**Background**

A builder of warehouse automation needs a low, driverless carrier for goods-to-person picking. It drives under a standing rack, lifts it, carries it to a picking station and sets it down. Today people push these racks by hand. The builder assembles mobile robots in small series and expects to make 200 a year.

**Goals**

- Carry 600 kg, with its centre up to 50 mm from the middle of the carrier.
- Enter racks with 290 mm of clear height, and raise them at least 25 mm off the floor within 6 s.
- Let a rack of 1,200 x 1,200 mm keep its heading while the carrier turns beneath it, or turn it by 90 degrees in 3 s.
- Turn on the spot within a circle of 1,100 mm, and pass gaps of 800 mm when empty.
- Travel at 1.4 m/s or more.
- Work 6 hours on a charge, at 150 W on average.

**Constraints**

- Dry indoor floors, IP20, with ramps of 5 % and sills of 5 mm, both also taken with a load.
- People share the aisles. The carrier must stop before it reaches them, and their detection should meet performance level d. A stop button must be in reach at each end.
- Racks carry a code plate under their middle, and the floor has code marks. The carrier must read both.
- The site's 48 V chargers press two sprung contacts against the carrier, 50 mm apart and 128 mm above the floor.
- Mass at most 170 kg, for the workshop's lifting table.
- The volume doesn't justify hard tooling for large pieces. Assembly is by hand, with ordinary tools.

# The design

**What the rack and the floor ask**

The rack leaves 290 mm. I set the lowered deck at 260 and the stroke at 60, so the deck rises to 320 and the rack hangs 30 above the floor. A ramp uses some of that: the rack's legs stand 600 ahead of the middle and my front casters touch at 338, so at the foot of a 5 % ramp the legs lose 262 x 0.05 = 13 mm.

The lift raises the load plus about 41 kg of deck and frame: 641 x 9.81 = 6.3 kN. For driving I count 750 kg in all. The ramp takes 750 x 9.81 x 0.05 = 370 N, and rolling about 110 N. A stop at 1.5 m/s2 down the ramp takes 1,125 + 370 - 110 = 1,385 N.

**Turning under a rack**

A steered wheel at the nose with fixed wheels at the tail would turn the carrier about its tail, and the nose would sweep far outside 1,100 mm. Two driven wheels on the midline turn it about its own centre. With rounded ends the bumpers then sweep 991 mm.

If the rack turned with the carrier, its corners would sweep 1.7 m. So the deck turns on its own slewing ring. A central spindle would be simpler, but it would stand where the camera must look up at the rack's code. The ring has a bore of 326, and the camera looks through a spun dish in its middle.

A full rack of 1,200 square has an inertia of 600 x 2.88 / 12 = 144 kg m2. At 1.2 rad/s2 it needs 173 N m and turns 90 degrees in 2.3 s. A 400 W servo through 25:1 and a mesh of 172 to 24 teeth gives 195 N m and 100 degrees a second.

**Keeping the drive wheels on the floor**

Four casters and two drive wheels on a rigid frame don't work here. With the foot of a ramp midway between casters 695 apart, the drive wheels would hang 695 x 0.05 / 4 = 8.7 mm in the air. Sprung drive wheels would need that travel under a load that changes from 0 to 600 kg. I fold the chassis instead: the front half carries the drives and two casters, and the rear half hangs on it by two 20 mm pins, 66 behind the axle. With the ramp starting under the wheels, the rear casters rise 335 x 0.05 = 17 mm over a length of 269, which is 3.6 degrees. The fold is stopped there by rubber on two studs. The front casters share a rocker of +-2 degrees, so they follow a twisted floor.

By moments, about 46 % of the payload rests on the drive wheels: 2.7 kN, on top of roughly 0.9 kN with the deck empty. The downhill stop then needs a friction of 1,385 / 3,600 = 0.38, and more with a tall load, as braking shifts its weight to the front casters. About 170 N of the 0.9 kN comes from two springs of 130 N at the fold, which matter most when the carrier is empty.

Each wheel is 150 across, on a 15:1 reducer and a 750 W servo. The ramp asks for 480 x 0.075 / 2 = 18 N m a wheel, and the motor gives 33 continuously. The stop asks for 52, or 59 of one wheel with the load's centre 50 to its side, and the reducer is rated for 60. At 200 rpm the speed is 1.57 m/s. With the load's centre forward, the 60 mm front casters carry about 2.4 kN. A 5 mm sill then takes 0.66 x 2.4 = 1.6 kN of push, or 60 N m a wheel. With about 3 more for rolling drag, that is above the 60 that the reducers are rated for, and the wheels need a grip of 1.7 / 3.6 = 0.47.

Both chassis halves are sand cast in A356: an 8 mm floor with ribs, and with the hinge lugs, drive seats and caster bosses cast on. A welded sheet frame would need a separate block at each of these places, then machining after it had warped. Patterns suit 200 a year. Six ring pads and two reamed holes under each half locate it while its seats are milled.

**Lifting in the height that is left**

Deck, ring and lift frame take 15, 26 and 20 mm, so the mechanism must fit below 199. A scissor folded to 10 degrees would need 6.3 / tan 10 = 36 kN to start. Four screw jacks would have to keep step through a belt around the wheel motors and the battery.

I use two rocking shafts with four arms of 80. They swing 22 degrees each side of level and lift the frame through four links. A crank of 22 drives the front shaft through a push link and a lever of 60, and a coupling link takes the rear shaft along. With the arms level the front shaft gets 6.3 x 80 = 504 N m. The push link's worst load comes with the deck raised: 467 N m over 48 mm, or 9.7 kN. The crank needs 189 N m at mid-stroke. A 400 W servo through 250:1 gives 1.27 x 250 x 0.7 = 222, and the gearbox is rated for 280.

The crank turns 157 degrees and ends near a dead centre each way, so the raised load puts only about 52 N m on it, or 0.2 N m on a motor brake of 1.5. An overrun only squeezes rubber. To keep the link's side load off the gearbox, the crank has its own needle and ball bearings, with about 20 and 10 kN on them.

The fold must not bend the lift. Its base therefore pivots on the front half at two screws and stands on the rear half by two swinging links. Four guide rods of 16 keep the frame centred. Their bronze sleeves are screwed tight only once the links are on, so they settle where the rods stand.

Links are laser-cut S355, shafts and crank are 42CrMo4, and the two cheeks are 25 mm aluminium plate. The coupling link dips under the skirt that closes the lift's sides. With the load 50 mm to the rear it pulls 5.3 kN.

**Skin, power and wires**

The shells are vacuum formed from ABS, front and rear on one tool, and the covers likewise need only forming tools. The wheel arches are small enough to mould. A 96 mm sheet skirt rides with the lift frame and still reaches 14 mm into the covers' collar when raised.

The battery is a bought 48 V, 960 Wh pack in the rear half. Servo drives stand on edge in the front side bays, screwed to the casting. Cables run along side rails and cross the hinge with slack. Those for the lift frame hang in a loop between two combs, and the deck carries none.

A scanner at the front left corner looks out through the slit under the deck. At full speed, loaded and downhill, the carrier needs 0.31 m to react, 0.82 to brake and 0.39 of allowances: 1.52 m of a 2 m field. A rack that overhangs the bumper adds 0.13.

**Building and servicing it**

The halves are pinned first, then the casters go on. The lift is built aside and lowered in. The drives slide in from the sides, then come ring, skirt, electrics, shells and wheels, and the deck last, on ten M8 screws. The battery slides out backward, but only after the rear cover, bumper, shell and charging block are off. That makes it a workshop job.

**Check against the brief**

- Payload 600 kg: the lift has the torque, 189 of 222 N m. The strength of castings, hinge pins and shafts isn't shown; it has to be worked out with the load 50 mm off centre, and a load test is due.
- Height: met, 260 lowered; a rack rises 30 mm.
- Lift in 6 s: planned at 5 s, to be tested.
- Rack turn: 2.3 s calculated. To keep a rack's heading, deck and wheels must turn in step. Both are to be tested.
- Turning circle and width: met, 991 and 698 over the bumpers, with the deck in line.
- Speed: met forward, 1.57 m/s. Nothing scans backward, so reversing is held to 0.15 m/s.
- Running time: 960 / 150 = 6.4 h, to be tested; an aged battery will fall short. To last 6 h when worn to 80 %, the pack must start with 900 / 0.8 = 1,125 Wh; its room in the rear half has to be worked out, and it adds about 2 kg.
- Ramps: the climb is met, 18 of 33 N m. The downhill stop isn't shown: it comes within 1 N m of the reducers' rating, and grip has to be worked out for a tall load, then tested. Sills with a load: missed by the reducers' rating when the load sits forward. Their maker must confirm a higher short-time torque, or stronger ones must go in; then to be tested. A 10 mm sill is beyond these casters.
- Stopping short of people: met forward by calculation, 1.65 of 2 m under a rack if the wheels grip, to be tested, as the scanner also sees the legs of a carried rack, which its field must leave out; missed in reverse and on the right in turns, where only the bumper feels them. Under a rack not even that does, as the rack stands out 131 mm further at the ends and 251 at the sides.
- Detection at level d: missed. The compact scanner that fits reaches level b. Before its release among people the carrier must get two scanners of level d, at the front left and rear right corners, to see all round. They are larger, so both corners and the computer's place have to be laid out again, and the safety controller, whose sockets are all taken, must get more inputs; until then the carrier needs a closed zone.
- Stop buttons: one at each end, but under a rack they lie about 150 mm inside its edge; reach to be tested. So that no one has to reach under a moving rack, the pickers also need a radio stop, wired into the safety controller, before release.
- Codes: one camera looks up and one looks down; reading to be tested.
- Charger: place met, the contacts sit at 128 mm, 50 apart. The chargers' polarity and voltage must be asked of the buyer.
- IP20: to be tested.
- Mass: 130 kg estimated, perhaps 150 once everything is weighed; to be tested.
- Assembly by hand: the screws take ordinary keys and screwdrivers, but pins, bushes and bearings need a press, which the workshop must confirm it has. The lift's weight has to be worked out, to see if it needs a hoist.

One more weak spot: a tall load in a hard stop can drive the fold onto its rubber stops. Whether they and their steel brackets bear it isn't shown. The brief doesn't say how high the load's centre lies: the buyer must tell, and the stops and the risk of tipping be worked out from it, before a test.

The model doesn't have the changes named above yet: it still has the reducers rated for 60 N m, the 960 Wh pack, the single compact scanner, the old layout of the corners and computer, and the safety controller without added inputs, and it lacks the radio stop.

design.py (build123d, millimetres) builds the pieces and their assembly, and ends with product, the parts list, where each made piece names the folder of its shop programs. Its other words: bodies: what moves as one, the first standing still; joins: how the copies of a body hold; joints: a tree, each at 0 in the pose drawn; stops: copies that meet at the end of a range; loops: pins that close a linkage; couples: gears, screws, belts and cables; rolls: how it runs on the floor; springs: their two ends; cables: drawn only; order: each copy with the way it comes from, and how far; show: about six seconds of the product at work; along: threaded on before the wire is fixed; bends: pressed aside as the other moves; carries: the load of its use; yearly: how many are made in a year; spec: the ratings, loads, sizes and flows of such a product; drives: what moves each axis; tools: tool points with their payload; tolerances: datums, sizes and fits that matter, by piece. Part 1 of 5:

FILE: design.py
"""Under-ride lifting mobile robot for 600 kg. The nose points to -x; the robot's left side is -y."""

import functools
import math

from build123d import *


X, Y, Z = Vector(1, 0, 0), Vector(0, 1, 0), Vector(0, 0, 1)
SIDES = (-1, 1)  # left, right
PITCH = {3: 0.5, 4: 0.7, 5: 0.8, 6: 1, 8: 1.25, 10: 1.5, 12: 1.75}
CLEAR = {3: 3.4, 4: 4.5, 5: 5.5, 6: 6.6, 8: 9, 10: 11}
SINK = {5: 10, 6: 11, 8: 14, 10: 18}  # counterbores
SUNK_HEAD, SMALL_SUNK_HEAD = 11.2, 6.72  # countersinks for ISO 10642 M5 and M3
PLAY = 0.2  # end play beside bushes
LINK_PLAY = 0.75  # beside a link, whose 12 mm plate may be 12.9 thick (EN 10029 class A)
BOND = 0.1  # glue line
LEAD = 0.5  # lead-in chamfers
BREAK = 0.3  # on cut edges that a hand meets

# Shells. Each row: height, half length, radius of the end, radius of the corner, half width.
SHELL_ROWS = [(38, 452, 750, 150, 332), (76, 450, 750, 150, 328), (86, 445, 800, 147, 327), (178, 428, 900, 140, 317)]
SHELL_FOOT, SHELL_TOP = SHELL_ROWS[0][0], SHELL_ROWS[-1][0]
WALL = 4
CREASE_DROP, BROW_DROP = 0.26, 0.45  # a crease lies lower inside the wall, by this share of the depth
SHELL_EDGE = 6  # radius of the top edge
FLANGE = 38
SPLIT = 6  # half the gap between the front and the rear half
WHEEL_CUT = 92
# Openings in the nose: corners as (y, z, radius).
BEZEL_HALF = 105  # its sides stand upright where they cross the flange
BEZEL_SHAPE = [(-BEZEL_HALF, 190, 0), (-BEZEL_HALF, 171, 8), (-66, 94, 14), (66, 94, 14), (BEZEL_HALF, 171, 8), (BEZEL_HALF, 190, 0)]
RECESS_SHAPE = [(99, 91, 5), (213, 93, 18), (243, 149, 7), (141, 140, 35)]
BROW_TOP, BROW = 172, [(115, 142, -0.6), (145, 144, 1.2), (175, 146, 1.7), (205, 149, 1.8), (228, 151, 1.8), (246, 152, 1.4), (262, 154, -0.6)]  # y, lower edge, depth
LENS_SHAPE = [(207, 71, 3), (222, 49, 6), (290, 50, 3), (301, 68, 3)]
PANEL_SHAPE = [(-175, 30, 0), (175, 30, 0), (144, 71, 4), (-144, 71, 4)]
WINDOW_W, WINDOW_H, WINDOW_T, WINDOW_Z, WINDOW_X, WINDOW_LEAN = 114, 72, 3, 138, -429.5, 10.5
BEZEL_BACK = 7
RECESS_AT, RECESS_TURN, RECESS_LEAN, RECESS_WALL, RECESS_BLEND = (-412, 160, 119), 16, 10.5, 2.5, 2
TAIL_STOP_AT, TAIL_STOP_HOLE = (421, -121, 119), (122.5, 34)  # the hole: height and diameter
STOP_BACK, STOP_HOLE, STOP_SCREWS, STOP_THREAD, STOP_PLATE_W, STOP_LUG_TOP = 3.5, 31, [(0, -50), (0, -68)], 8, 32, 76
PANEL_W, PANEL_H, PANEL_T = 356, 36, 3
BUTTON_Y, SOCKET_Y, BUTTON_Z, BUTTON_D, STOP_D = (-68, -43, -18, 7, 32), (72, 108), 55, 19, 22  # sockets: key switch and USB
LAMP_AT, LAMP_TURN, LAMP_W, LAMP_H, LAMP_HOLES, LAMP_HOLE_D, BOARD_T = (-385, 250, 59.5), 33, 72, 18, 60, 2.4, 1.6

# Top covers with their collar: corners as (x, y, radius), for the +y side.
COVER_TOP, COVER_INSET, COVER_EDGE = SHELL_TOP + WALL, 1.5, 1.5
COLLAR_TOP, COLLAR_DRAFT, COLLAR_CROWN = 220, 4, 6  # it leaves 25 for a finger under the lowered deck
FRONT_COLLAR = [(-312, 176, 40), (40, 263, 15)]
REAR_COLLAR = [(-40, 253, 15), (145, 253, 15), (285, 197, 25)]
FRONT_OPENING = [(-284, 148, 8), (-202, 189, 30), (-40, 228.5, 30), (40, 228.5, 0)]  # it follows the lift's skirt
REAR_OPENING = [(-40, 228.5, 0), (145, 228.5, 20), (236, 187.5, 8)]
WIPER_W, WIPER_T, WIPER_GAP = 33, 2, 1
SIDE_SCREW, CORNER_SCREW, NOSE_SCREW = (135, 298), (391, 182), (-377, 0)
COVER_SINK_D, COVER_SINK = 14, 2
LIDAR_AT, LIDAR_BASE, LIDAR_Z, LIDAR_TOP, LIDAR_D, LIDAR_HOLES, LIDAR_CAP = (-327, -251), 56, 139, 238, 49, 44, 18
LIDAR_POCKET = [(-380, -241, 8), (-357, -275, 40), (-322, -297, 8), (-275, -246, 5), (-328, -192, 5)]
LINER_DEEP, LINER_WALL, LINER_PLAY = 14, 1.5, 0.7

# Bumper strips, set off from the shell's foot
BUMPER_LOW, BUMPER_HIGH, BUMPER_OUT, BUMPER_BACK, BUMPER_TIP = 16, 37.5, 17, 10, 3
BUMPER_END, BUMPER_FULL, BUMPER_SEAM = 134, 245, 1
BUMPER_BARB = 1

# Deck and dish
DECK_L, DECK_W, DECK_T, DECK_TOP, DECK_END_R, DECK_CORNER_R = 850, 600, 15, 260, 800, 130
DECK_HOLE, DECK_PCD, DECK_SCREWS, DECK_EDGE = 260, 400, 10, 0.8
DECK_UNDER_EDGE = 0.5
DISH_T, DISH_HOLE, DISH_PROFILE = 1.5, 44, [(0, 0), (43, 0), (45, 9), (140, 22)]  # inside, as (radius, height)
LIGHT_D, LIGHT_T, LIGHT_PCD, LIGHT_LEAD = 78, 4, 62, 5.5

# Wheels and arches
AXLE_Z, WHEEL_D, WHEEL_FACE, WHEEL_W, TREAD_T = 75, 150, 340, 44, 8
WHEEL_PCD, WHEEL_CLOCK, WEB_T, HUB_D, CAP_D, CAP_PCD, CAP_SEAT = 110, 15, 14, 84, 76, 60, 6
TREAD_GROOVES, TREAD_GROOVE, ANCHORS, ANCHOR_D, ANCHOR_DEEP = [(-18, -24), (-31, -37)], 2, 12, 8, 4
ARCH_IN, ARCH_LIP, ARCH_OUT, ARCH_FACE, ARCH_FOOT, ARCH_LOW, ARCH_BLEND = 79, 87, 98, 341, 130, 17, 5
ARCH_WALL, ARCH_WEB, ARCH_SCREW, ARCH_BACK = 3, 43, (50, 50), 30
ARCH_DRAFT, ARCH_RISE = 1, 6  # degrees: the well's walls, and their lower edges, along which the mould shuts
ARCH_ROOT = ARCH_WALL / 2  # radius of the inside corners

# Drive modules
BRACKET_Y, BRACKET_T, BRACKET_HALF, BRACKET_TOP, BRACKET_LOW = 245, 25, 72, 132, 35
EAR_START, EAR_END, EAR_LOW, EAR_TOP, EAR_SCREWS, EAR_DOWEL, EAR_Y = 80, 122, 46, 80, (90, 114), 102, 257.5
DIAMOND_FOOT, DOWEL_L, DOWEL_SUNK = 7, 18, 12
REDUCER_SCREWS = [(x, z) for x in (-56, 56) for z in (-30, 0, 30)]
OUTPUT_D, WHEEL_RATIO = 122, 15
# Servo motors: flange, spigot, bolt circle, screw, shaft, shaft length, case, brake, encoder, rotor diameter
BIG_MOTOR = dict(flange=80, spigot=70, circle=90, screw=6, shaft=19, reach=35, case=90, brake=34, encoder=22, rotor=44)
SMALL_MOTOR = dict(flange=60, spigot=50, circle=70, screw=5, shaft=14, reach=30, case=70, brake=28, encoder=17, rotor=32)

# Chassis castings, A356-T6; all edges and hole mouths of their undersides are broken
FLOOR_Z, FLOOR_TOP, RIM_TOP, RIB_TOP, REAR_RIB_TOP = 25, 33, 42, 56, 48
RIB_W, EAR_RIB_TOP, STUD_RIB_TOP, YOKE_TOP = 14, 69, 61, 46
LIP_INSET, RIM_INSET, RIM_W, DRAFT, STOCK, ROOT, CORNER = 2, 12, 9, 1.5, 2, 3, 8.5
PAD_Z, BOSS_Z, BED_Z = 35, 44, 39  # the ribs under the battery end at its bed
POST_BOSS_R, FEED_W, FEED_TOP, FEED_STRIP_W, LUG_WEB_R = 7, 8, 41, 18, 9
# Six milled ring pads under each half are its datum, with two reamed holes for the fixtures' pins. The fixtures' screws pass through the pads.
DATUM_Z, DATUM_RING, DATUM_FOOT, DATUM_PIN_D, FRONT_DATUM_PINS, REAR_DATUM_PINS = 24, (17, 31), 1.5, 8, [(-414, 0), (74, 0)], [(112, 0), (370, 0)]
DATUM_PADS = [(-262, 165), (-85, 160), (70, 130)], [(112, 150), (292, 292), (370, 45)]  # front and rear, for the +y side
HINGE_X, HINGE_Z, HINGE_Y, FOLD, HINGE_TOP = 66, 50, 211, 3.6, 70  # the fold follows the foot and the crest of a 5 % ramp
PIVOT_D, PIVOT_L, FORK_GAP, PIVOT_BUSH = 20, 60, 36, (20, 24, 15, 30)
EYE_W = FORK_GAP - 2 * (2 + PLAY)
SPRING_X, SPRING_D, SPRING_WIRE, SPRING_COILS, SPRING_FREE, SPRING_FITTED = 158, 54, 4, 3, 61, 42  # 130 N each: together they add 170 N to the drive wheels
BAR_T, BAR_W, BAR_HEAD, BAR_SLOT = 20, 34, 58, (27, 20)
STUD_NECK, STUD_BRIM, STUD_GRIP = 18, 5, 50
PAD_D, FOLD_PAD, PAD_T = 28, 40, 3
FOLD_GAP = round((SPRING_X - HINGE_X) * math.tan(math.radians(FOLD)))
BAR_TOP, STUD_SEAT = EAR_TOP + BAR_T, EAR_TOP - FOLD_GAP - PAD_T

# Casters
CASTER_H, CASTER_D, CASTER_W, TRAIL, CASTER_PLATE, CASTER_HOLES, CASTER_ROOM = 87, 60, 44, 22, 76, 60, 60
FRONT_CASTER, REAR_CASTER, PLATE_T = (-360, 112), (335, 185), 12
ROCKER_Z, ROCKER_TILT, ROCKER_STOP, ROCKER_SCREW = 64, 2, 38, 21
PLATE_SCREWS = [(266, 148), (305, 258), (398, 135)]
PLATE_SHAPE = [(253, 118, 12), (411, 118, 12), (405, 197, 12), (320, 274, 12), (290, 274, 12), (253, 165, 12)]
TRAY_SHAPE = [(254, 116, 8), (384, 116, 8), (384, 225, 20), (338, 280, 20), (254, 280, 8)]
TRAY_POSTS = [(284, 132), (345, 232), (374, 132)]

# Lift
# The crank's dead centres lie 0.9 beyond each end of the stroke, so an overrun only squeezes rubber.
STROKE, ARM_R, LEVER_R, CRANK_R, LIFT_RATIO = 60, 80, 60, 22, 250
SHAFT_X, SHAFT_Z, SHAFT_D, SHAFT_BODY, SHAFT_END = (-260, 110), 96, 35, 40, 222.5
ARM_Y, ARM_T, ARM_HUB, LEVER_Y, LEVER_HUB, LEVER_W, EYE_R = 127, 20, 28, 177, 30, 46, 17
CHEEK_Y, CHEEK_T, CHEEK_TOP, BEARING, SPACER_T, SPACER_D = 150, 25, 140, (35, 62, 20), 8, 43
CHEEK_SHAPE = [(-316, 140, 12), (-316, 104, 20), (-276, 47, 40), (-102, 44, 0), (-46, 44, 55), (-46, 124, 12), (62, 124, 12), (62, 52, 44),
               (140, 52, 44), (205, 101, 20), (245, 101, 14), (245, 140, 14), (85, 140, 20), (60, 168, 20), (-135, 168, 20), (-163, 140, 20)]
CRANK_AT, CRANK_D, GEARBOX_D, GEARBOX_L, GEARBOX_SPIGOT, GEARBOX_PCD = (-102, 100), 76, 104, 118, 80, 93
# 9.7 kN in the push link put 20 kN on the crank's needle bearing and 10 kN on its ball bearing; their static ratings are about 60 and 28.
NEEDLE_BEARING, CRANK_BEARING, CRANK_SHOULDER, CRANK_KEY_L = (40, 62, 23), (35, 72, 27), 47, 32
HOUSING_L, HOUSING_REGISTER, HOUSING_LIP = 55, 5, 55
CIRCLIP_GROOVE, CIRCLIP_T = (33, 1.6), 1.5  # DIN 471, size 35
LIFT_LINK, PUSH_LINK, SUPPORT_LINK, LINK_WAIST = 110, 166.3, 48, 12
COUPLING_KNEES, COUPLING_DIP = (60, 92, 162, 205), 22  # from the front eye
PIN_D, PIN_COLLAR, PIN_SEAT, LINK_BUSH, BASE_BUSH = 16, 2, 19.5, (16, 18, 12, 0), (16, 20, 20, 26)
JOURNAL_D, JOURNAL_COLLAR, RACE_L, PUSH_BUSH, PUSH_EYE, PUSH_WASHER = 20, 30, 20.5, (25, 28, 20, 0), 19, (11, 34, 3)
RACE_SEAT, RACE_STEP = 24.5, 1  # the step under the race adds end play for the push link's plate
SHOULDER_L, SHOULDER_THREAD, SHOULDER_SUNK = 30, 18, 7  # shoulder screw ISO 7379 16 x 30
KEY_W, KEY_H, KEY_SUNK = 10, 8, 5
BASE_PIVOT, SUPPORT_FOOT = (-200, 68), (226, 72)
TIES, TIE_D, TIE_SPIGOT = [(-40, 146), (40, 146)], 25, (18, 8)
GUIDE_X, GUIDE_D, GUIDE_FOOT, GUIDE_SUNK, GUIDE_TOP = 190, 16, 14, 32, 242
SLEEVE_D, SLEEVE_FLANGE, SLEEVE_FLANGE_T, SLEEVE_PCD, SLEEVE_FLOAT = 22, 39, 6, 31, 1  # its holes are wider by the float
POST_D, POST_L, POST_SLEEVE, WASHER_D, WASHER_T = 16, 50, 22, 44, 5
FRAME_Z, FRAME_T, LUG_SCREW, LUG_HALF, LUG_SUNK, LUG_FIT = 199, 20, 20, 28.5, 2, 0.06
SKIRT_FRONT, SKIRT_SIDE, SKIRT_REAR, SKIRT_T, SKIRT_BEND = -276, 222, 220, 2, 2.5
SKIRT_TOP, SKIRT_LAP, SKIRT_SCREW_Z = 242, 14, 204  # raised, it reaches into the collar by the lap; the fold takes 7 of that
SKIRT_H = SKIRT_TOP - COLLAR_TOP + SKIRT_LAP + STROKE
SKIRT_Z = SKIRT_TOP - SKIRT_H / 2
SKIRT_LINE = [(SKIRT_FRONT, 0.5), (SKIRT_FRONT, 144), (-200, 182.5), (-40, SKIRT_SIDE), (140, SKIRT_SIDE), (SKIRT_REAR, 186), (SKIRT_REAR, 0.5)]  # its inner face
SKIRT_SCREWS = [(SKIRT_FRONT, 15, -X), (SKIRT_FRONT, 95, -X), (0, SKIRT_SIDE, Y), (SKIRT_REAR, 135, X), (SKIRT_REAR, 15, X)]
FRAME_SHAPE = [(SKIRT_FRONT, 115, 20), (-222, 140, 10), (-222, 182, 30), (-55, 182, 30), (-18, SKIRT_SIDE, 12), (18, SKIRT_SIDE, 12), (55, 182, 30), (SKIRT_REAR, 182, 22)]
SLEEVE_RELIEF = -7  # the bore is wider above this
CHEEK_OUT, GUIDE_Y, FRAME_TOP = CHEEK_Y + CHEEK_T, CHEEK_Y + CHEEK_T / 2, FRAME_Z + FRAME_T
SWING = math.degrees(math.asin(STROKE / 2 / ARM_R))  # the arms lie this far under the level with the deck lowered

# Slewing ring and its drive
MODULE, RING_TEETH, PINION_TEETH, PINION_ANGLE, TURN_RATIO, BACKLASH = 2.5, 172, 24, 165, 25, 0.3
RING_BORE, RING_RACE, RING_H, RING_STEP, RING_PCD, RING_SCREWS = 326, 377, 22, 4, 350, 12
PINION_W, PINION_HUB, PINION_HUB_L, PINION_BORE, PINION_SINK = 20, 32, 14, 16, (22, 8)
BEVEL_BOX, BEVEL_H, BEVEL_NECK, BEVEL_SPIGOT, BEVEL_PCD = 66, 68, 35, 50, 70
HOME_ANGLE, DECK_THREAD = 198, 16

# Electrics
DRIVE_SIZE, DRIVE_CASE, DRIVE_HOLES, DRIVE_BAY, DRIVE_PITCH = (116, 30, 90), 94, (106, 16), (-212, 272), 34  # two units stand on edge in each front bay
BATTERY_X, BATTERY_W, BATTERY_Z, BATTERY_H, BATTERY_EAR, RUNNER_W, BATTERY_STUD_Z = (150, 390), 204, 42, 100, (8, 80), 20, 50
BMS_SHAPE, BMS_H = [(280, -40, 4), (340, -40, 4), (340, 36, 4), (390, 36, 4), (390, 102, 6), (280, 102, 4)], 30
TERMINALS, TERMINAL_D, TERMINAL_H, LUG_T = [(326, -86), (312, -57)], 22, 4, 2  # plus, minus
TERMINAL_Z = BATTERY_Z + BATTERY_H + TERMINAL_H
FUSE_L, FUSE_H, BATTERY_LUG, CONTACT_LUG = 42, 24, (28, 9), (19, 6)  # a lug: length from its hole, and its barrel's diameter
BAY_AT, BAY_SIZE = (230, 255), (84, 80)
CONTACTOR_AT, CHOPPER_AT, SMALL_HOLES, CONTACTOR_H, CHOPPER_H, SAFETY_H, STUD_X, STUD_H = (230, -270), (230, -229), 70, 52, 78, 58, 14, 8
INLETS, INLET_Z, INLET_L = [(26, -7), (-2, 7)], 121, 20  # the fuse box's angled plugs: plus, minus
BLOCK_X, BLOCK_T, BLOCK_SCREW, BLOCK_EAR, CONTACT_Y, CONTACT_Z, CONTACT_D, CONTACT_L = 406, 20, 62, 14, 25, 128, 35, 18
BLOCK_WEB, BLOCK_CHANNEL, NECK_D, NECK_FLATS, CONTACT_STUD, DISC_WASHER = 6, 26, 16, 12, 13.5, (8.4, 18, 2)
NECK_L = BLOCK_WEB + PLAY
SHEET_T, SHELF_Z, SHELF_POST, SHELF_POST_L, TRAY_Z, LIDAR_POST = 5, 113, (-290, 13), 60, 114, 32
CAMERA_AT, CAMERA_SIZE, CAMERA_HOLES, CODE_HOLES = (-408, 0), (24, 90, 40), 70, 56
HOOD_TUNNELS, HOOD_TUNNEL_H, GASKET_T, GASKET_FITTED = [(-28.5, 25), (0, 25), (28.5, 25)], 30, 5, 3.4  # tunnels: middle and width
WELL_SIZE, WELL_POST = (74, 100), (0, 66)  # the floor camera looks through it
HUB_AT, HUB_SIZE, HUB_HOLES = (-335, 0), (56, 108, 46), (40, 98)
COMPUTER_AT, COMPUTER_SIZE, COMPUTER_HOLES = (308, 182), (104, 126, 42), (84, 116)
CONVERTER_AT, CONVERTER_SIZE, CONVERTER_HOLES = (318, -158), (110, 36, 32), (100, 22)
BOARD_AT, BOARD_SIZE, BOARD_HOLES, BOARD_HOLE_D, BOARD_POST = (296, -232), (76, 84), (66, 74), 3.2, 10
ANTENNA_AT = (200, 140)
PRECHARGE_AT, PRECHARGE_SIZE, PRECHARGE_HOLES = (364, -202), (28, 44, 24), 34
COMB_Y, COMB_T, COMB_RISE, COMB_SLOTS = 18, 6, 35, [(-196, 10), (-183, 6), (-173, 6), (-164, 4)]  # slots: x and the cable's diameter
COMB_FOOT, COMB_SCREWS = 4, [(-190, 8), (-169, -8)]
TIE_SLOT, RAIL_POST_X, RAIL_POST_L, SIDE_RAIL, SIDE_TIES = (7, 4), 30, 15, (-140, 76, 18), (-130, -70, 0, 66)  # the rail: its ends and half width
RAIL_Y = BRACKET_Y + BRACKET_T - SIDE_RAIL[2] - 1
CROSS_POST, CROSS_RAIL, CROSS_TIES = (237, 112), (36, 520), (35, 95, 150, 205, 250)
WING, WING_TIES = (-372, -322, 195), (75, 130, 185)
# Sockets, each as the kind of its keyed plug, its mouth on the unit and the way that it faces. A plug: width, height, length.
NET, POWER, SIGNAL, COAX = (16, 14, 22), (20, 12, 10), (11, 11, 10), (8, 8, 10)
SOCKET_PROUD = 2
CAMERA_SOCKETS = {"hub": (NET, (2, 47, 24), Y)}
HUB_ENDS = {-1: ["lamp", "supply", "home", "lidar", "deck camera", "floor camera"], 1: ["buttons", "right lamp", "speaker", "depth camera", "service", "computer"]}
HUB_SOCKETS = {name: (NET if k > 2 else SIGNAL, (18 * (k % 3 - 1), side * 45, 37 if k > 2 else 21), side * Y) for side, names in HUB_ENDS.items() for k, name in enumerate(names)}
COMPUTER_SOCKETS = {"hub": (NET, (-54, 34, 33), -X), "safety": (SIGNAL, (-54, 18, 15), -X), "battery": (SIGNAL, (54, -36, 28), X),
                    "left antenna": (COAX, (-26, 54, 28), Y), "supply": (SIGNAL, (0, 54, 28), Y), "right antenna": (COAX, (26, 54, 28), Y)}
SAFETY_ROWS = [["front bumper", "key", "computer"], ["front stop", "contactor", "precharge"], ["lidar", "left speed", "rear stop"],
               ["right speed", "brake supply", "supply"], ["bus", "brakes", "rear bumper"]]
SAFETY_SOCKETS = {name: (SIGNAL, (18 * i - 21, 14 * (k - 2), SAFETY_H + SOCKET_PROUD), Z) for k, row in enumerate(SAFETY_ROWS) for i, name in enumerate(row)}
BATTERY_SOCKETS = {"charge": (POWER, (342, 8, 118), X), "converter": (SIGNAL, (342, -14, 118), X), "button": (SIGNAL, (342, -30, 118), X), "computer": (SIGNAL, (392, 84, 110), X)}
on_top = lambda plug, x: (plug, (x, 0, DRIVE_SIZE[2] + SOCKET_PROUD), Z)
on_end = lambda plug, end, z: (plug, (end * (DRIVE_CASE / 2 + SOCKET_PROUD), 0, z), end * X)
FUSE_BOX_SOCKETS = {"left": on_top(POWER, -36), "right": on_end(POWER, -1, 82), "two-axis": on_end(POWER, -1, 62)}
WHEEL_DRIVE_SOCKETS = {"speed": on_top(SIGNAL, 40), "top power": on_top(POWER, 24), "bus": on_top(SIGNAL, 8), "brakes": on_top(SIGNAL, -7), "bus on": on_top(SIGNAL, -22), "brakes on": on_top(SIGNAL, -37),
                       "end power": on_end(POWER, -1, 82), "end bus": on_end(SIGNAL, -1, 64), "end brakes": on_end(SIGNAL, -1, 48), "motor": on_end(POWER, 1, 82), "encoder": on_end(SIGNAL, 1, 60)}
TWO_AXIS_SOCKETS = {"bus": on_top(SIGNAL, 8), "brakes": on_top(SIGNAL, -12), "lower sensor": on_top(SIGNAL, -40),
                    "power": on_end(POWER, -1, 82), "upper sensor": on_end(SIGNAL, -1, 66), "bus on": on_end(SIGNAL, -1, 50), "brakes on": on_end(SIGNAL, -1, 34),
                    "lift motor": on_end(POWER, 1, 83), "turn motor": on_end(POWER, 1, 68), "lift encoder": on_end(SIGNAL, 1, 54), "turn encoder": on_top(SIGNAL, 36)}


def polar(radius, angle, centre=(0, 0)):
    return centre[0] + radius * math.cos(math.radians(angle)), centre[1] + radius * math.sin(math.radians(angle))


def circle_of(diameter, count, start=0, centre=(0, 0)):
    return [polar(diameter / 2, start + 360 * k / count, centre) for k in range(count)]


def grid(size, centre=(0, 0)):
    return [(centre[0] + i * size[0] / 2, centre[1] + j * size[1] / 2) for i in SIDES for j in SIDES]


def pair(point):
    return [(point[0], s * point[1]) for s in SIDES]


def bearing_to(a, b):
    return math.degrees(math.atan2(b[1] - a[1], b[0] - a[0]))


# The linkage with the deck lowered, as (x, z)
ARM_TIPS = [polar(ARM_R, -SWING, (x, SHAFT_Z)) for x in SHAFT_X]
LUG_PINS = [(x, z + LIFT_LINK) for x, z in ARM_TIPS]
LEVER_TIPS = [polar(LEVER_R, 90 - SWING, (x, SHAFT_Z)) for x in SHAFT_X]
SPAN = math.dist(CRANK_AT, LEVER_TIPS[0])
CRANK_ANGLE = bearing_to(CRANK_AT, LEVER_TIPS[0]) - math.degrees(math.acos((SPAN**2 + CRANK_R**2 - PUSH_LINK**2) / (2 * SPAN * CRANK_R)))
CRANK_PIN = polar(CRANK_R, CRANK_ANGLE, CRANK_AT)
SUPPORT_HEAD = (SUPPORT_FOOT[0], SUPPORT_FOOT[1] + SUPPORT_LINK)
FLANK = math.degrees(math.asin((LEVER_HUB - EYE_R) / LEVER_R))
STOP_POSTS = [polar(LEVER_R / 2, 90 + s * (SWING - FLANK), polar(LEVER_HUB + POST_SLEEVE / 2, 90 + s * (SWING - FLANK + 90), (SHAFT_X[0], SHAFT_Z))) for s in SIDES]
END_SENSORS = [polar(LEVER_R, 90 + s * SWING, (SHAFT_X[0], SHAFT_Z)) for s in SIDES]
PINION_AT = polar(MODULE * (RING_TEETH + PINION_TEETH) / 2, PINION_ANGLE)
HOME_AT = polar(DECK_PCD / 2, HOME_ANGLE)
GUIDES = grid((2 * GUIDE_X, 2 * GUIDE_Y))
SLEEVE_SCREWS = [p for guide in GUIDES for p in circle_of(SLEEVE_PCD, 4, 45, guide)]
RING_PINS, DECK_PINS = pair((0, RING_PCD / 2)), pair((0, DECK_PCD / 2))  # a dowel on the left, a diamond pin on the right
DRIVE_AT = pair((DRIVE_BAY[0], DRIVE_BAY[1] + DRIVE_PITCH / 2)) + pair((DRIVE_BAY[0], DRIVE_BAY[1] - DRIVE_PITCH / 2))  # wheel drives, fuse box, two-axis drive
LOWER_COMB, UPPER_COMB = ([(x, COMB_Y + s * y) for x, y in COMB_SCREWS] for s in (1, -1))
PRECHARGE_SCREWS = [(PRECHARGE_AT[0], PRECHARGE_AT[1] + s * PRECHARGE_HOLES / 2) for s in SIDES]
LIDAR_POSTS = [(LIDAR_AT[0] + s * LIDAR_POST, LIDAR_AT[1] - s * LIDAR_POST) for s in SIDES]
BATTERY_SCREWS = [(x, s * BATTERY_EAR[1]) for x in (BATTERY_X[0] - BATTERY_EAR[0], BATTERY_X[1] + BATTERY_EAR[0]) for s in SIDES]
BAY_SCREWS = [(c[0] + s * SMALL_HOLES / 2, c[1]) for c in (CONTACTOR_AT, CHOPPER_AT) for s in SIDES] + grid((SMALL_HOLES, 60), BAY_AT)
FRONT_CLAMPS, REAR_CLAMPS = ([p for q in half for p in pair(q)] for half in DATUM_PADS)
ROCKER_TOP = ROCKER_Z + (CASTER_H - ROCKER_Z - ROCKER_STOP * math.sin(math.radians(ROCKER_TILT))) / math.cos(math.radians(ROCKER_TILT))
SET_SCREW = (PIVOT_L + FORK_GAP) / 4  # from the middle of a fork to the middle of its lug


# ---------------------------------------------------------------- sketches and cutters

def rounded(corners):
    """A face from corners (u, v, radius)."""
    points, arcs = [Vector(u, v) for u, v, _ in corners], []
    for k, (_, _, radius) in enumerate(corners):
        here = points[k]
        back, ahead = (points[k - 1] - here).normalized(), (points[(k + 1) % len(points)] - here).normalized()
        half = math.radians(back.get_angle(ahead)) / 2
        if radius:
            leg, crown = radius / math.tan(half), radius / math.sin(half) - radius
            arcs.append((here + back * leg, here + (back + ahead).normalized() * crown, here + ahead * leg))
        else:
            arcs.append((here, None, here))
    edges = []
    for (start, middle, end), following in zip(arcs, arcs[1:] + arcs[:1]):
        if middle is not None:
            edges.append(Edge.make_three_point_arc(start, middle, end))
        edges.append(Edge.make_line(end, following[0]))
    face = Face(Wire(edges))
    return face if face.normal_at().Z > 0 else Face(Wire([e.reversed() for e in reversed(edges)]))


def both_sides(corners):
    """The corners of the +y side with their mirror images."""
    return corners + [(x, -y, r) for x, y, r in reversed(corners)]


def oblong(x0, x1, y0, y1, radius=0):
    return rounded([(x0, y0, radius), (x1, y0, radius), (x1, y1, radius), (x0, y1, radius)])


def disc(centre, radius):
    return Face(Wire.make_circle(radius, Plane((centre[0], centre[1], 0))))


def grown(face, amount):
    return Face(face.outer_wire().offset_2d(amount)) if amount else face


def brick(x0, x1, y0, y1, z0, z1):
    return Solid.make_box(abs(x1 - x0), abs(y1 - y0), abs(z1 - z0), Plane((min(x0, x1), min(y0, y1), min(z0, z1))))


def prism(face, z0, z1, plane=Plane.XY):
    return Solid.extrude(plane.offset(z0) * face, plane.z_dir * (z1 - z0))


def spun(profile):
    """A round solid about z from corners (radius, z)."""
    return Solid.revolve(Face(Wire.make_polygon([(r, 0, z) for r, z in profile])), 360, Axis.Z)


def at(x, y, z, up=Z, along=None):
    """A place whose z points along up."""
    return Plane((x, y, z), x_dir=along, z_dir=up).location


def on_side(point, y, side, angle=0):
    """A place at (x, z) on one side of the robot: z points outward, x rises by the angle."""
    u, v = polar(1, angle)
    return at(point[0], side * y, point[1], side * Y, (u, 0, v))


def drill(plane, points, *steps, tip=False, mouth=0, far=0):
    """Holes into the plane from above, in steps of (diameter, depth); tip: the drill's point stays; mouth, far: chamfers at the two ends."""
    profile, last = [(0, 0)], 0
    for diameter, depth in steps:
        profile += [(diameter / 2, -last), (diameter / 2, -depth)]
        last = depth
    if mouth:
        profile[1:2] = [(steps[0][0] / 2 + mouth, 0), (steps[0][0] / 2, -mouth)]
    if far:
        profile[-1:] = [(steps[-1][0] / 2, far - last), (steps[-1][0] / 2 + far, -last)]
    cutter = spun(profile + [(0, -last - (steps[-1][0] / 2 / math.tan(math.radians(59)) if tip else 0))])
    add([plane * Pos(u, v) * cutter for u, v in points], mode=Mode.SUBTRACT)


def tap(plane, points, size, depth):
    """Blind tapped holes, drilled three pitches deeper than the thread."""
    drill(plane, points, (size, depth), (round(size - PITCH[size], 1), depth + 3 * PITCH[size]), tip=True)


def pin_seats(plane, dowels, diamonds):
    """Reamed seats for locating pins."""
    for points, d in ((dowels, 6), (diamonds, DIAMOND_FOOT)):
        drill(plane, points, (d, DOWEL_SUNK + 0.5), (d - 0.2, DOWEL_SUNK + 1), tip=True)


def level(z):
    return Plane.XY.offset(z)


def under(z):
    """The plane at z seen from below: its second coordinate is -y."""
    return Plane((0, 0, z), x_dir=X, z_dir=-Z)


def turned(profile):
    """A piece turned about z from corners (radius, z)."""
    with BuildPart() as piece:
        with BuildSketch(Plane.XZ):
            add(rounded([(r, z, 0) for r, z in profile]))
        revolve(axis=Axis.Z)
    return piece.part


def ring(bore, outside, length, edge=0.3):
    a, b = bore / 2, outside / 2
    return turned([(a, 0), (b - edge, 0), (b, edge), (b, length - edge), (b - edge, length), (a, length)])


def drafted(face, z0, z1, draft=DRAFT):
    """The face at z0, narrowing toward z1."""
    with BuildPart() as piece:
        extrude(level(z0) * face, amount=abs(z1 - z0), dir=Z if z1 > z0 else -Z, taper=draft)
    return piece.solid()


def mound(face, z0, z1, draft=DRAFT, root=ROOT, crown=0):
    """A drafted rib or boss that stands on z0 with a fillet round its root; its foot reaches 1 below."""
    with BuildPart() as piece:
        add(prism(grown(face, root + 0.5), z0 - 1, z0))
        add(drafted(face, z0, z1, draft))
        fillet(piece.faces().filter_by(Plane.XY).filter_by_position(Axis.Z, z0, z0)[0].inner_wires()[0].edges(), root)
        if crown:
            fillet(piece.edges().group_by(Axis.Z)[-1], crown)
    return piece.solid()


def hollow(face, top, floor=FLOOR_TOP):
    """A drafted pocket with a fillet round its floor."""
    with BuildPart() as piece:
        add(drafted(face, top, floor))
        fillet(piece.edges().group_by(Axis.Z)[0], ROOT)
    return piece.solid()


def gear_face(teeth, thinning):
    """Involute teeth of 20 degrees, one of them on +x."""
    pitch = MODULE * teeth / 2
    base, root, tip = pitch * math.cos(math.radians(20)), pitch - 1.25 * MODULE, pitch + MODULE
    involute = lambda r: math.tan(a := math.acos(min(base / r, 1))) - a
    half = lambda r: math.degrees((math.pi * MODULE - thinning) / 4 / pitch + involute(pitch) - involute(r))
    low, edges = max(root, base), []
    for k in range(teeth):
        point = lambda r, side, n=k: polar(r, 360 * n / teeth + side * half(r))
        for side in SIDES:
            edges.append(Edge.make_three_point_arc(point(low, side), point(pitch, side), point(tip, side)))
            if low > root:
                edges.append(Edge.make_line(point(root, side), point(low, side)))
        edges += [Edge.make_line(point(tip, -1), point(tip, 1)), Edge.make_line(point(root, 1), point(root, -1, k + 1))]
    return Face(Wire.combine(edges)[0])


# ---------------------------------------------------------------- skin

def corner_of(row):
    """The centre of the corner, and the angle at which the end's arc passes into it."""
    _, length, end_r, corner_r, width = row
    angle = math.asin((width - corner_r) / (end_r - corner_r))
    return (end_r - length - (end_r - corner_r) * math.cos(angle), width - corner_r), math.degrees(angle)


def plan(row, inset, back):
    """The outline of the front half, from the nose to x = back."""
    _, length, end_r, corner_r, width = row
    centre, angle = corner_of(row)
    radius = corner_r - inset
    points = [Vector(*polar(radius, a, centre)) for a in (180 - angle, 135 - angle / 2, 90)] + [Vector(back, width - inset)]
    a, b, c, d = points
    e, f, g, h = [Vector(p.X, -p.Y) for p in reversed(points)]
    return Face(Wire([Edge.make_line(e, d), Edge.make_line(d, c), Edge.make_three_point_arc(c, b, a), Edge.make_three_point_arc(a, (inset - length, 0), h),
                      Edge.make_three_point_arc(h, g, f), Edge.make_line(f, e)]))


def row_at(z):
    low, high = next(((a, b) for a, b in zip(SHELL_ROWS, SHELL_ROWS[1:]) if z <= b[0]), SHELL_ROWS[-2:])
    return [a + (b - a) * (z - low[0]) / (high[0] - low[0]) for a, b in zip(low, high)]


@functools.cache
def skin(inset=0, low=SHELL_FOOT, high=SHELL_TOP, back=-SPLIT):
    """The body of the front half, set in from its outer face."""
    sections = [(low, low)] + [(row[0], row[0] - CREASE_DROP * inset) for row in SHELL_ROWS[1:-1]] + [(high, high)]
    return Solid.make_loft([(level(z) * plan(row_at(outer), inset, back)).outer_wire() for outer, z in sections], ruled=True)


def nose_x(y, z, inset=WALL):
    """Where the nose lies, set in from its outer face."""
    row = row_at(min(max(z, SHELL_FOOT), SHELL_TOP))
    (x, middle), angle = corner_of(row)
    if abs(y) < (row[2] - inset) * math.sin(math.radians(angle)):
        return row[2] - row[1] - math.sqrt((row[2] - inset) ** 2 - y**2)
    return x - math.sqrt((row[3] - inset) ** 2 - (abs(y) - middle) ** 2)


def brow(side, inset):
    """The shallow hollow over a recess; it runs out upward and at both ends."""
    sections, drop = [], BROW_DROP * inset
    for y, low, depth in BROW:
        a, b, c, d, e, f = [(nose_x(y, z - drop, inset + deep), side * y, z - drop) for z, deep in ((low, -8), (low, -0.6), (low + 5, 2 * depth), (low + 10, depth), (BROW_TOP, -0.4), (BROW_TOP, -8))]
        sections.append(Wire([Edge.make_bezier(b, c, d, e), *Wire.make_polygon([e, f, a, b], close=False).edges()]))
    return Solid.make_loft(sections)


def shell_body(inset, low, back, edge=SHELL_EDGE):
    """The same with its top edge rounded and its brows: the outside of a shell, or the tool that it is formed on."""
    with BuildPart() as body:
        add(skin(inset, low, SHELL_TOP - inset, back))
        fillet(body.edges().group_by(Axis.Z)[-1].filter_by(lambda e: e.center().X < back - 1), edge - inset)
        add([brow(side, inset) for side in SIDES], mode=Mode.SUBTRACT)
    return body.part


def through_nose(face, side=1):
    return prism(face if side > 0 else face.mirror(Plane.YZ), -470, -330, Plane.YZ)


def wheel_outline(radius, low):
    """Round above the axle and upright below it, as (x, z)."""
    return Face(Wire([Edge.make_three_point_arc((radius, AXLE_Z), (0, AXLE_Z + radius), (-radius, AXLE_Z)),
                      *Wire.make_polygon([(-radius, AXLE_Z), (-radius, low), (radius, low), (radius, AXLE_Z)], close=False).edges()]))


def flange_edge():
    return plan(SHELL_ROWS[-1], FLANGE, 20)


@functools.cache
def shell_blank():
    """What both shells share: the formed wall with its top flange, wheel cut-outs, lamp openings and screw holes."""
    with BuildPart() as shell:
        add(shell_body(0, SHELL_FOOT, -SPLIT))
        add(shell_body(WALL, 20, 20), mode=Mode.SUBTRACT)
        add(prism(flange_edge(), SHELL_TOP - 10, SHELL_TOP + 1), mode=Mode.SUBTRACT)
        add(prism(wheel_outline(WHEEL_CUT, 0), -400, 400, Plane.XZ), mode=Mode.SUBTRACT)
        add([through_nose(rounded(LENS_SHAPE), side) for side in SIDES], mode=Mode.SUBTRACT)
        drill(level(SHELL_TOP + 1), [(-x, y) for x, y in pair(SIDE_SCREW) + pair(CORNER_SCREW)], (CLEAR[5], 7))
    return shell.part


def make_front_shell():
    with BuildPart() as shell:
        add(shell_blank())
        add([through_nose(rounded(BEZEL_SHAPE)), through_nose(rounded(PANEL_SHAPE))], mode=Mode.SUBTRACT)
        add([through_nose(rounded(RECESS_SHAPE), side) for side in SIDES], mode=Mode.SUBTRACT)
        add(prism(grown(rounded(LIDAR_POCKET), LINER_PLAY), SHELL_TOP - 6, SHELL_TOP + 1), mode=Mode.SUBTRACT)
    return shell.part


def tail_openings():
    """For the charging contacts and the stop button, as the shell lies on its tool."""
    return [disc((s * CONTACT_Y, CONTACT_Z), CONTACT_D / 2 + 2) for s in SIDES] + [disc((-TAIL_STOP_AT[1], TAIL_STOP_HOLE[0]), TAIL_STOP_HOLE[1] / 2)]


def make_rear_shell():
    """Formed on the front shell's tool, and turned round in the robot."""
    with BuildPart() as shell:
        add(shell_blank())
        add([through_nose(opening) for opening in tail_openings()], mode=Mode.SUBTRACT)
    return shell.part


def collar_room(corners):
    """The inside of a cover's collar, which is also the shape of its forming tool."""
    lean = math.radians(COLLAR_DRAFT)
    foot = grown(rounded(both_sides(corners)), WALL * (math.tan(lean) - 1 / math.cos(lean)))
    return mound(foot, SHELL_TOP, COLLAR_TOP - WALL, COLLAR_DRAFT, root=ROOT + WALL, crown=COLLAR_CROWN)


def cover_outline(end):
    face = plan(SHELL_ROWS[-1], COVER_INSET, -SPLIT)
    return face if end < 0 else face.rotate(Axis.Z, 180)


def cover_screws(end):
    return [(end * x, y) for x, y in pair(SIDE_SCREW) + pair(CORNER_SCREW)] + [NOSE_SCREW] * (end < 0)


def cover(end, collar, opening):
    with BuildPart() as piece:
        extrude(level(SHELL_TOP) * cover_outline(end), amount=WALL)
        chamfer(piece.edges().group_by(Axis.Z)[-1].filter_by(lambda e: abs(e.center().X) > SPLIT + 1), COVER_EDGE)
        add(mound(rounded(both_sides(collar)), COVER_TOP, COLLAR_TOP, COLLAR_DRAFT, crown=COLLAR_CROWN + WALL))
        add(collar_room(collar), mode=Mode.SUBTRACT)
        add(brick(end * SPLIT, -end * 100, -400, 400, 100, 300), mode=Mode.SUBTRACT)
        add(prism(rounded(both_sides(opening)), COLLAR_TOP - 10, COLLAR_TOP + 1), mode=Mode.SUBTRACT)
        drill(level(COVER_TOP), cover_screws(end), (COVER_SINK_D, COVER_SINK), (CLEAR[5], WALL))
        if end < 0:
            add(prism(rounded(LIDAR_POCKET), SHELL_TOP, COVER_TOP), mode=Mode.SUBTRACT)
    return piece.part


def make_front_cover():
    return cover(-1, FRONT_COLLAR, FRONT_OPENING)


def make_rear_cover():
    return cover(1, REAR_COLLAR, REAR_OPENING)


def make_collar_wiper():
    """A rubber lip under the rear collar. It shuts the gap behind the skirt, which the fold opens and closes by 7"""
    half = SKIRT_LINE[-2][1]
    return plate(oblong(0, WIPER_W, -half, half, 3), WIPER_T)


def make_lidar_liner():
    """The dark walls and floor of the lidar's pocket, bonded into the front cover. The lidar's axis is its origin."""
    outline, room = Pos(-LIDAR_AT[0], -LIDAR_AT[1]) * rounded(LIDAR_POCKET), LIDAR_BASE / 2 + LINER_PLAY
    with BuildPart() as liner:
        extrude(grown(outline, -BOND), amount=LINER_DEEP, dir=Z)
        add(prism(grown(outline, -BOND - LINER_WALL), LINER_WALL, LINER_DEEP), mode=Mode.SUBTRACT)
        add(prism(oblong(-room, room, -room, room, 6).rotate(Axis.Z, 45), 0, LINER_WALL), mode=Mode.SUBTRACT)
    return liner.part


def facing(point, side, turn, lean):
    """A plane on the nose: z points outward, turned to one side and leaning back; y points up."""
    (c, s), (flat, rise) = polar(1, turn), polar(1, lean)
    return Plane((point[0], side * point[1], point[2]), x_dir=(-side * s, -c, 0), z_dir=(-c * flat, side * s * flat, rise))


WINDOW_PLANE = facing((WINDOW_X, 0, WINDOW_Z), 1, 0, WINDOW_LEAN)  # the seat of the pane


def make_bezel():
    """Black surround of the nose window, flush with the shell. Its seat for the pane lies on z = 0; a flange is bonded behind the shell's wall."""
    outline = rounded(BEZEL_SHAPE)
    with BuildPart() as bezel:
        add(WINDOW_PLANE.to_local_coords(skin() & through_nose(grown(outline, -2 * BOND))))
        add(WINDOW_PLANE.to_local_coords(skin(WALL + BOND, high=SHELL_TOP - SHELL_EDGE - 0.5) & through_nose(grown(outline, 5))))
        split(bisect_by=level(-BEZEL_BACK))
        add(prism(oblong(-WINDOW_W / 2 - 0.3, WINDOW_W / 2 + 0.3, -WINDOW_H / 2 - 0.3, WINDOW_H / 2 + 0.3, 3), 0, 20), mode=Mode.SUBTRACT)
        add(prism(oblong(-WINDOW_W / 2 + 5, WINDOW_W / 2 - 5, -WINDOW_H / 2 + 5, WINDOW_H / 2 - 5, 3), -20, 0), mode=Mode.SUBTRACT)
    return bezel.part


def make_window():
    with BuildPart() as pane:
        with BuildSketch():
            RectangleRounded(WINDOW_W, WINDOW_H, 3)
        extrude(amount=WINDOW_T)
    return pane.part


HOOD_PLANE = facing((CAMERA_AT[0] - CAMERA_SIZE[0] / 2, 0, WINDOW_Z), 1, 0, 0)  # the depth camera's face
GASKET_PLANE = facing((WINDOW_X + GASKET_FITTED / math.cos(math.radians(WINDOW_LEAN)), 0, WINDOW_Z), 1, 0, WINDOW_LEAN)


def hood_face():
    with BuildSketch() as face:
        RectangleRounded(CAMERA_SIZE[1], CAMERA_SIZE[2], 3)
        for middle, width in HOOD_TUNNELS:
            with Locations((middle, 0)):
                RectangleRounded(width, HOOD_TUNNEL_H, 3, mode=Mode.SUBTRACT)
    return face.sketch


def make_camera_hood():
    """A matt black wedge between the level camera and the leaning pane. Lens and emitters each have a tunnel, so that no glare of the pane reaches the lens"""
    with BuildPart() as hood:
        extrude(hood_face(), amount=CAMERA_SIZE[0])
        split(bisect_by=Plane(HOOD_PLANE.location.inverse() * GASKET_PLANE.location), keep=Keep.BOTTOM)
    return hood.part


def make_hood_gasket():
    """Black foam, which the pane squeezes by a third: it seals the three tunnels from each other"""
    with BuildPart() as gasket:
        extrude(hood_face(), amount=GASKET_T)
    return gasket.part


def recess_plane(side):
    return facing(RECESS_AT, side, RECESS_TURN, RECESS_LEAN)


def recess(side):
    """A black pocket beside the window, with its floor on z = 0 and a flange that is bonded behind the shell's wall."""
    outline, local = rounded(RECESS_SHAPE), recess_plane(side).to_local_coords
    with BuildPart() as insert:
        add(local(skin(0.3) & through_nose(grown(outline, -2 * BOND), side)))
        add(local((skin(WALL + BOND) & through_nose(grown(outline, 4), side)) - brow(side, WALL + BOND)))
        split(bisect_by=level(-RECESS_WALL))
        pocket = (local(through_nose(grown(outline, -2), side)) & brick(-150, 150, -100, 100, 0, 50)).solid()
        add(pocket.fillet(RECESS_BLEND, pocket.edges().group_by(Axis.Z)[0]), mode=Mode.SUBTRACT)
        if side > 0:
            drill(Plane.XY, [(0, 0)], (STOP_HOLE, RECESS_WALL))  # the stop button passes freely
    return insert.part


def make_left_recess():
    return recess(-1)


def make_right_recess():
    return recess(1)


TURNED_ROUND = Rot(0, 0, 180)
# The faces of the two plates that carry the stop buttons
STOPS = [place * Pos(0, 0, -STOP_BACK) for place in (recess_plane(1).location, Pos(*TAIL_STOP_AT) * TURNED_ROUND * facing((0, 0, 0), 1, 0, RECESS_LEAN).location)]


def make_stop_plate():
    """It takes a blow on a stop button into the chassis"""
    half = STOP_PLATE_W / 2
    outline = rounded([(-half, STOP_SCREWS[1][1] - 7, 3), (half, STOP_SCREWS[1][1] - 7, 3), (half, half + 1, 12), (-half, half + 1, 12)])
    return plate(outline, SHEET_T, (STOP_D + 0.4, [(0, 0)]), (CLEAR[5], STOP_SCREWS))  # 22 mm panel hole of IEC 60947-5-1


def lamp_plane(side):
    """The face of the lamp board that carries the LEDs."""
    return facing(LAMP_AT, side, LAMP_TURN, 0)


def lens(side):
    """A corner lens with a bonding flange and two bosses for its board, which lies at z = 0."""
    outline, local = rounded(LENS_SHAPE), lamp_plane(side).to_local_coords
    inside = local(skin(WALL + 2, 20, 200, 20))
    with BuildPart() as piece:
        add(local(skin(0.3) & through_nose(grown(outline, -2 * BOND), side)))
        add(local(skin(WALL + BOND) & through_nose(grown(outline, 2.5), side)))
        add(inside, mode=Mode.SUBTRACT)
        add([prism(disc((s * LAMP_HOLES / 2, 0), 3.2), 0, 30) & local(skin(WALL + 1)) for s in SIDES])
        drill(under(0), [(s * LAMP_HOLES / 2, 0) for s in SIDES], (1.7, 6))
    return piece.part


def make_left_lens():
    return lens(-1)


def make_right_lens():
    return lens(1)


PANEL_R = SHELL_ROWS[0][2] - WALL - BOND

PANEL_LEAN = math.degrees(math.atan2(SHELL_ROWS[0][1] - SHELL_ROWS[1][1], SHELL_ROWS[1][0] - SHELL_FOOT))
PANEL_PLANE = facing((WALL + BOND - row_at(SHELL_FOOT + PANEL_H / 2)[1], 0, SHELL_FOOT + PANEL_H / 2), 1, 0, PANEL_LEAN)


def on_panel(y):
    """A place on the button panel's outer face, in the panel's coordinates."""
    return Pos(0, BUTTON_Z - SHELL_FOOT - PANEL_H / 2, -PANEL_R) * Rot(0, -math.degrees(math.asin(y / PANEL_R)), 0) * Pos(0, 0, PANEL_R)


def make_button_panel():
    """A strip bent hot to the nose and bonded behind the shell's low opening."""
    half = math.degrees(PANEL_W / 2 / PANEL_R)
    with BuildPart() as panel:
        with BuildSketch(Plane.YZ.rotated((0, -half, 0)).shift_origin((0, 0, 0))) as section:
            with Locations((0, PANEL_R - PANEL_T / 2)):
                Rectangle(PANEL_H, PANEL_T)
        add(Solid.revolve(section.sketch.face(), 2 * half, Axis.Y).translate((0, 0, -PANEL_R)))
        for y in BUTTON_Y + SOCKET_Y:
            drill(Plane(on_panel(y)).offset(1), [(0, 0)], (BUTTON_D + 0.3, PANEL_T + 2))
    return panel.part


def bumper_section(out):
    """Across the strip, as (distance outside the shell's foot, z): a round nose with a seam, and a groove whose barbs grip the chassis lip."""
    nose, middle = min((BUMPER_HIGH - BUMPER_LOW) / 2 - BUMPER_SEAM - 0.5, out + 5), (BUMPER_LOW + BUMPER_HIGH) / 2
    seam = [(out, middle - BUMPER_SEAM, 0), (out - BUMPER_SEAM, middle, 0), (out, middle + BUMPER_SEAM, 0)]
    return rounded([(-BUMPER_BACK, BUMPER_LOW, 0), (out, BUMPER_LOW, nose), *seam, (out, BUMPER_HIGH, nose), (-BUMPER_BACK, BUMPER_HIGH, 0),
                    (-BUMPER_BACK, FLOOR_TOP, 0), (-6, FLOOR_TOP - BUMPER_BARB, 0), (-6, FLOOR_TOP, 0), (-LIP_INSET, FLOOR_TOP, 0),
                    (-LIP_INSET, FLOOR_Z, 0), (-6, FLOOR_Z, 0), (-6, FLOOR_Z + BUMPER_BARB, 0), (-BUMPER_BACK, FLOOR_Z, 0)])


def make_bumper():
    """A rubber safety edge that is pushed on the chassis lip; its moulded ends run in toward the wheels."""
    _, length, end_r, corner_r, width = SHELL_ROWS[0]
    centre, angle = corner_of(SHELL_ROWS[0])
    across = lambda point, way, out=BUMPER_OUT: Plane((*point, 0), x_dir=(*polar(1, way), 0), z_dir=(*polar(1, way - 90), 0)) * bumper_section(out)
    nose = (end_r - length, 0)
    with BuildPart() as strip:
        revolve(across(polar(end_r, 180 - angle, nose), 180 - angle), Axis((*nose, 0), Z), 2 * angle)
        for side in SIDES:
            middle = (centre[0], side * centre[1])
            revolve(across((centre[0], side * width), side * 90), Axis((*middle, 0), side * Z), 90 - angle)
            run = [(centre[0], BUMPER_OUT), (-BUMPER_FULL, BUMPER_OUT), (-BUMPER_FULL + 40, BUMPER_OUT - 4), (-BUMPER_END, BUMPER_TIP)]
            add(Solid.make_loft([across((x, side * width), side * 90, out).outer_wire() for x, out in run], ruled=True))
    return strip.part


ARCH_DEPTH = ARCH_FACE - BRACKET_Y - BRACKET_T
ARCH_SCREWS = [(s * ARCH_SCREW[0], ARCH_SCREW[1]) for s in SIDES]
ARCH_SOLE = Plane((0, FLOOR_Z - AXLE_Z, -ARCH_DEPTH), x_dir=X, z_dir=(0, *polar(1, ARCH_RISE)))  # the well's walls end on it


def well_shape(out=0, depth=ARCH_DEPTH, root=0):
    """The room of the wheel as a drafted body, set out into its wall: round above the axle and upright below it."""
    half = [(ARCH_IN + out, 0, 0), (ARCH_IN + out - depth * math.tan(math.radians(ARCH_DRAFT)), -depth, root)]
    with BuildPart() as well:
        revolve(Plane.XZ * rounded([(0, 0, 0), *half, (0, -depth, 0)]), Axis.Z, 180)
        extrude(Plane.XZ * rounded(half + [(-u, v, r) for u, v, r in reversed(half)]), amount=AXLE_Z, dir=-Y)
    return well.part


def arch_outline(radius, toe_top, toe_end, low, blend):
    """Guard and toes about the axle, with a blend between them."""
    top, low = toe_top - AXLE_Z, low - AXLE_Z
    with BuildLine() as outline:
        CenterArc((0, 0), radius, 0, 180)
        for s in SIDES:
            FilletPolyline((s * radius, 0), (s * radius, top), (s * toe_end, top), radius=blend)
        Polyline((-toe_end, top), (-toe_end, low), (toe_end, low), (toe_end, top))
    return outline.wire()


def arch_body(inset):
    """Guard and toes as a filled body, set in from their outer faces."""
    cone, foot = ARCH_OUT - ARCH_LIP, SHELL_FOOT - inset
    rings = [(ARCH_LIP - 0.4 * inset, foot - 5, 0, -inset), (ARCH_OUT - inset, foot, 0.3, -cone - 0.4 * inset), (ARCH_OUT - inset + 0.4, foot + 0.4, 0.7, -ARCH_BACK)]
    return Solid.make_loft([Pos(0, 0, z) * arch_outline(radius, top, ARCH_FOOT - inset + out, ARCH_LOW + inset - out, ARCH_BLEND + inset) for radius, top, out, z in rings], ruled=True)


def arch_channel():
    """The hollow behind guard and toes, with all its corners rounded"""
    with BuildPart() as channel:
        add(arch_body(ARCH_WALL))
        add(well_shape(ARCH_WALL), mode=Mode.SUBTRACT)
        fillet(channel.edges().filter_by_position(Axis.Z, 1 - ARCH_BACK, 0), ARCH_ROOT)
    return channel.part


def arch_well():
    """The room of the wheel, open downward. The reducer passes through its back, of which a web with two screws is left above it."""
    with BuildPart() as well:
        add(well_shape(depth=ARCH_DEPTH - ARCH_WALL, root=ARCH_ROOT))
        add(well_shape() & brick(-ARCH_OUT, ARCH_OUT, -AXLE_Z, ARCH_WEB, -ARCH_DEPTH, 0))
    return well.part


def behind_arch():
    """Where the shells lie, with a gap of 1."""
    rows = [(z - AXLE_Z, row_at(max(z, SHELL_FOOT))[4] + 1 - ARCH_FACE, 0) for z in (-40, SHELL_FOOT, SHELL_ROWS[2][0], SHELL_TOP + 20)]
    return prism(rounded(rows + [(rows[-1][0], -100, 0), (rows[0][0], -100, 0)]), -160, 160, Plane.YZ)


def make_wheel_arch():
    """Guard and well round a drive wheel, with its face on z = 0 and the axle at the origin. It overlaps both shells, and is fast to the front half only."""
    with BuildPart() as arch:
        add(arch_body(0))
        add(behind_arch(), mode=Mode.SUBTRACT)
        add(well_shape(ARCH_WALL).split(ARCH_SOLE))
        add([arch_channel(), arch_well()], mode=Mode.SUBTRACT)
        drill(level(ARCH_WALL - ARCH_DEPTH), ARCH_SCREWS, (CLEAR[4], ARCH_WALL))
    return arch.part


def deck_outline():
    half = plan((0, DECK_L / 2, DECK_END_R, DECK_CORNER_R, DECK_W / 2), 0, 0)
    return (half + half.rotate(Axis.Z, 180)).face()


def make_deck():
    with BuildPart() as deck:
        extrude(deck_outline(), amount=DECK_T, dir=Z)
        drill(level(DECK_T), [(0, 0)], (DECK_HOLE, DECK_T))
        chamfer(deck.edges().group_by(Axis.Z)[-1], DECK_EDGE)
        chamfer(deck.edges().group_by(Axis.Z)[0], DECK_UNDER_EDGE)
        drill(level(DECK_T), circle_of(DECK_PCD, DECK_SCREWS), (SINK[8], 9), (CLEAR[8], DECK_T), mouth=BREAK)
        drill(under(0), DECK_PINS, (6, 7.5), (5.8, 8), tip=True)
    return deck.part


def dish_line():
    """The inside of the dish, from its middle to its rim."""
    with BuildLine() as line:
        FilletPolyline(*DISH_PROFILE, radius=3)
    return line.wire()


def make_dish():
    """Spun funnel under the deck's opening; the inside of its floor lies on z = 0."""
    with BuildPart() as dish:
        with BuildSketch(Plane.XZ):
            with BuildLine():
                add(dish_line())
                offset(amount=DISH_T, side=Side.RIGHT, kind=Kind.INTERSECTION)
            make_face()
        revolve(axis=Axis.Z)
        drill(Plane.XY, [(0, 0)], (DISH_HOLE, DISH_T))
        drill(Plane.XY, circle_of(LIGHT_PCD, 4, 45), (CLEAR[3], DISH_T))
        drill(Plane.XY, [(LIGHT_PCD / 2, 0)], (LIGHT_LEAD, DISH_T))
    return dish.part


# ---------------------------------------------------------------- wheels

RIM_D = WHEEL_D - 2 * TREAD_T
TREAD_SEAT = [(RIM_D / 2 - deep, z) for a, b in TREAD_GROOVES for deep, z in ((0, a), (TREAD_GROOVE, a), (TREAD_GROOVE, b), (0, b))]
ANCHOR_PLACES = [at(*polar(RIM_D / 2, angle), -WEB_T / 2, (*polar(1, angle), 0), Z) for angle in (360 * (k + 0.5) / ANCHORS for k in range(ANCHORS))]


def anchors():
    """Drilled holes round the rim, which the tread fills."""
    r = ANCHOR_D / 2
    return [place * spun([(0, 1), (r, 1), (r, -ANCHOR_DEEP), (0, -ANCHOR_DEEP - r / math.tan(math.radians(59)))]) for place in ANCHOR_PLACES]


def make_wheel_rim():
    """Its outer face lies on z = 0; the web is centred on the reducer's spigot. Grooves hold the tread sideways, and anchor holes drive it."""
    bore, room, rim = HUB_D / 2, OUTPUT_D / 2 + 0.5, RIM_D / 2
    back = [(rim, LEAD - WHEEL_W), (rim - LEAD, -WHEEL_W), (room + LEAD, -WHEEL_W), (room, LEAD - WHEEL_W)]
    with BuildPart() as wheel:
        add(turned([(bore + 1.5, 0), (rim - LEAD, 0), (rim, -LEAD), *TREAD_SEAT, *back, (room, -WEB_T), (bore + LEAD, -WEB_T), (bore, LEAD - WEB_T), (bore, -1.5)]))
        drill(Plane.XY, circle_of(WHEEL_PCD, 6), (SINK[6], 8), (CLEAR[6], WEB_T), mouth=BREAK)
        add(anchors(), mode=Mode.SUBTRACT)
    return wheel.part


def make_wheel_tread():
    """Polyurethane, moulded on the blasted and primed rim, and crowned."""
    rim, tread, edge = RIM_D / 2, WHEEL_D / 2, 2
    with BuildPart() as tyre:
        with BuildSketch(Plane.XZ):
            add(rounded([(rim, -LEAD, 0), (tread - 0.4, -LEAD, edge), (tread, -WHEEL_W / 2, 0), (tread - 0.4, LEAD - WHEEL_W, edge), (rim, LEAD - WHEEL_W, 0),
                         *[(r, z, 0) for r, z in reversed(TREAD_SEAT)]]))
        revolve(axis=Axis.Z)
        add(anchors())
    return tyre.part
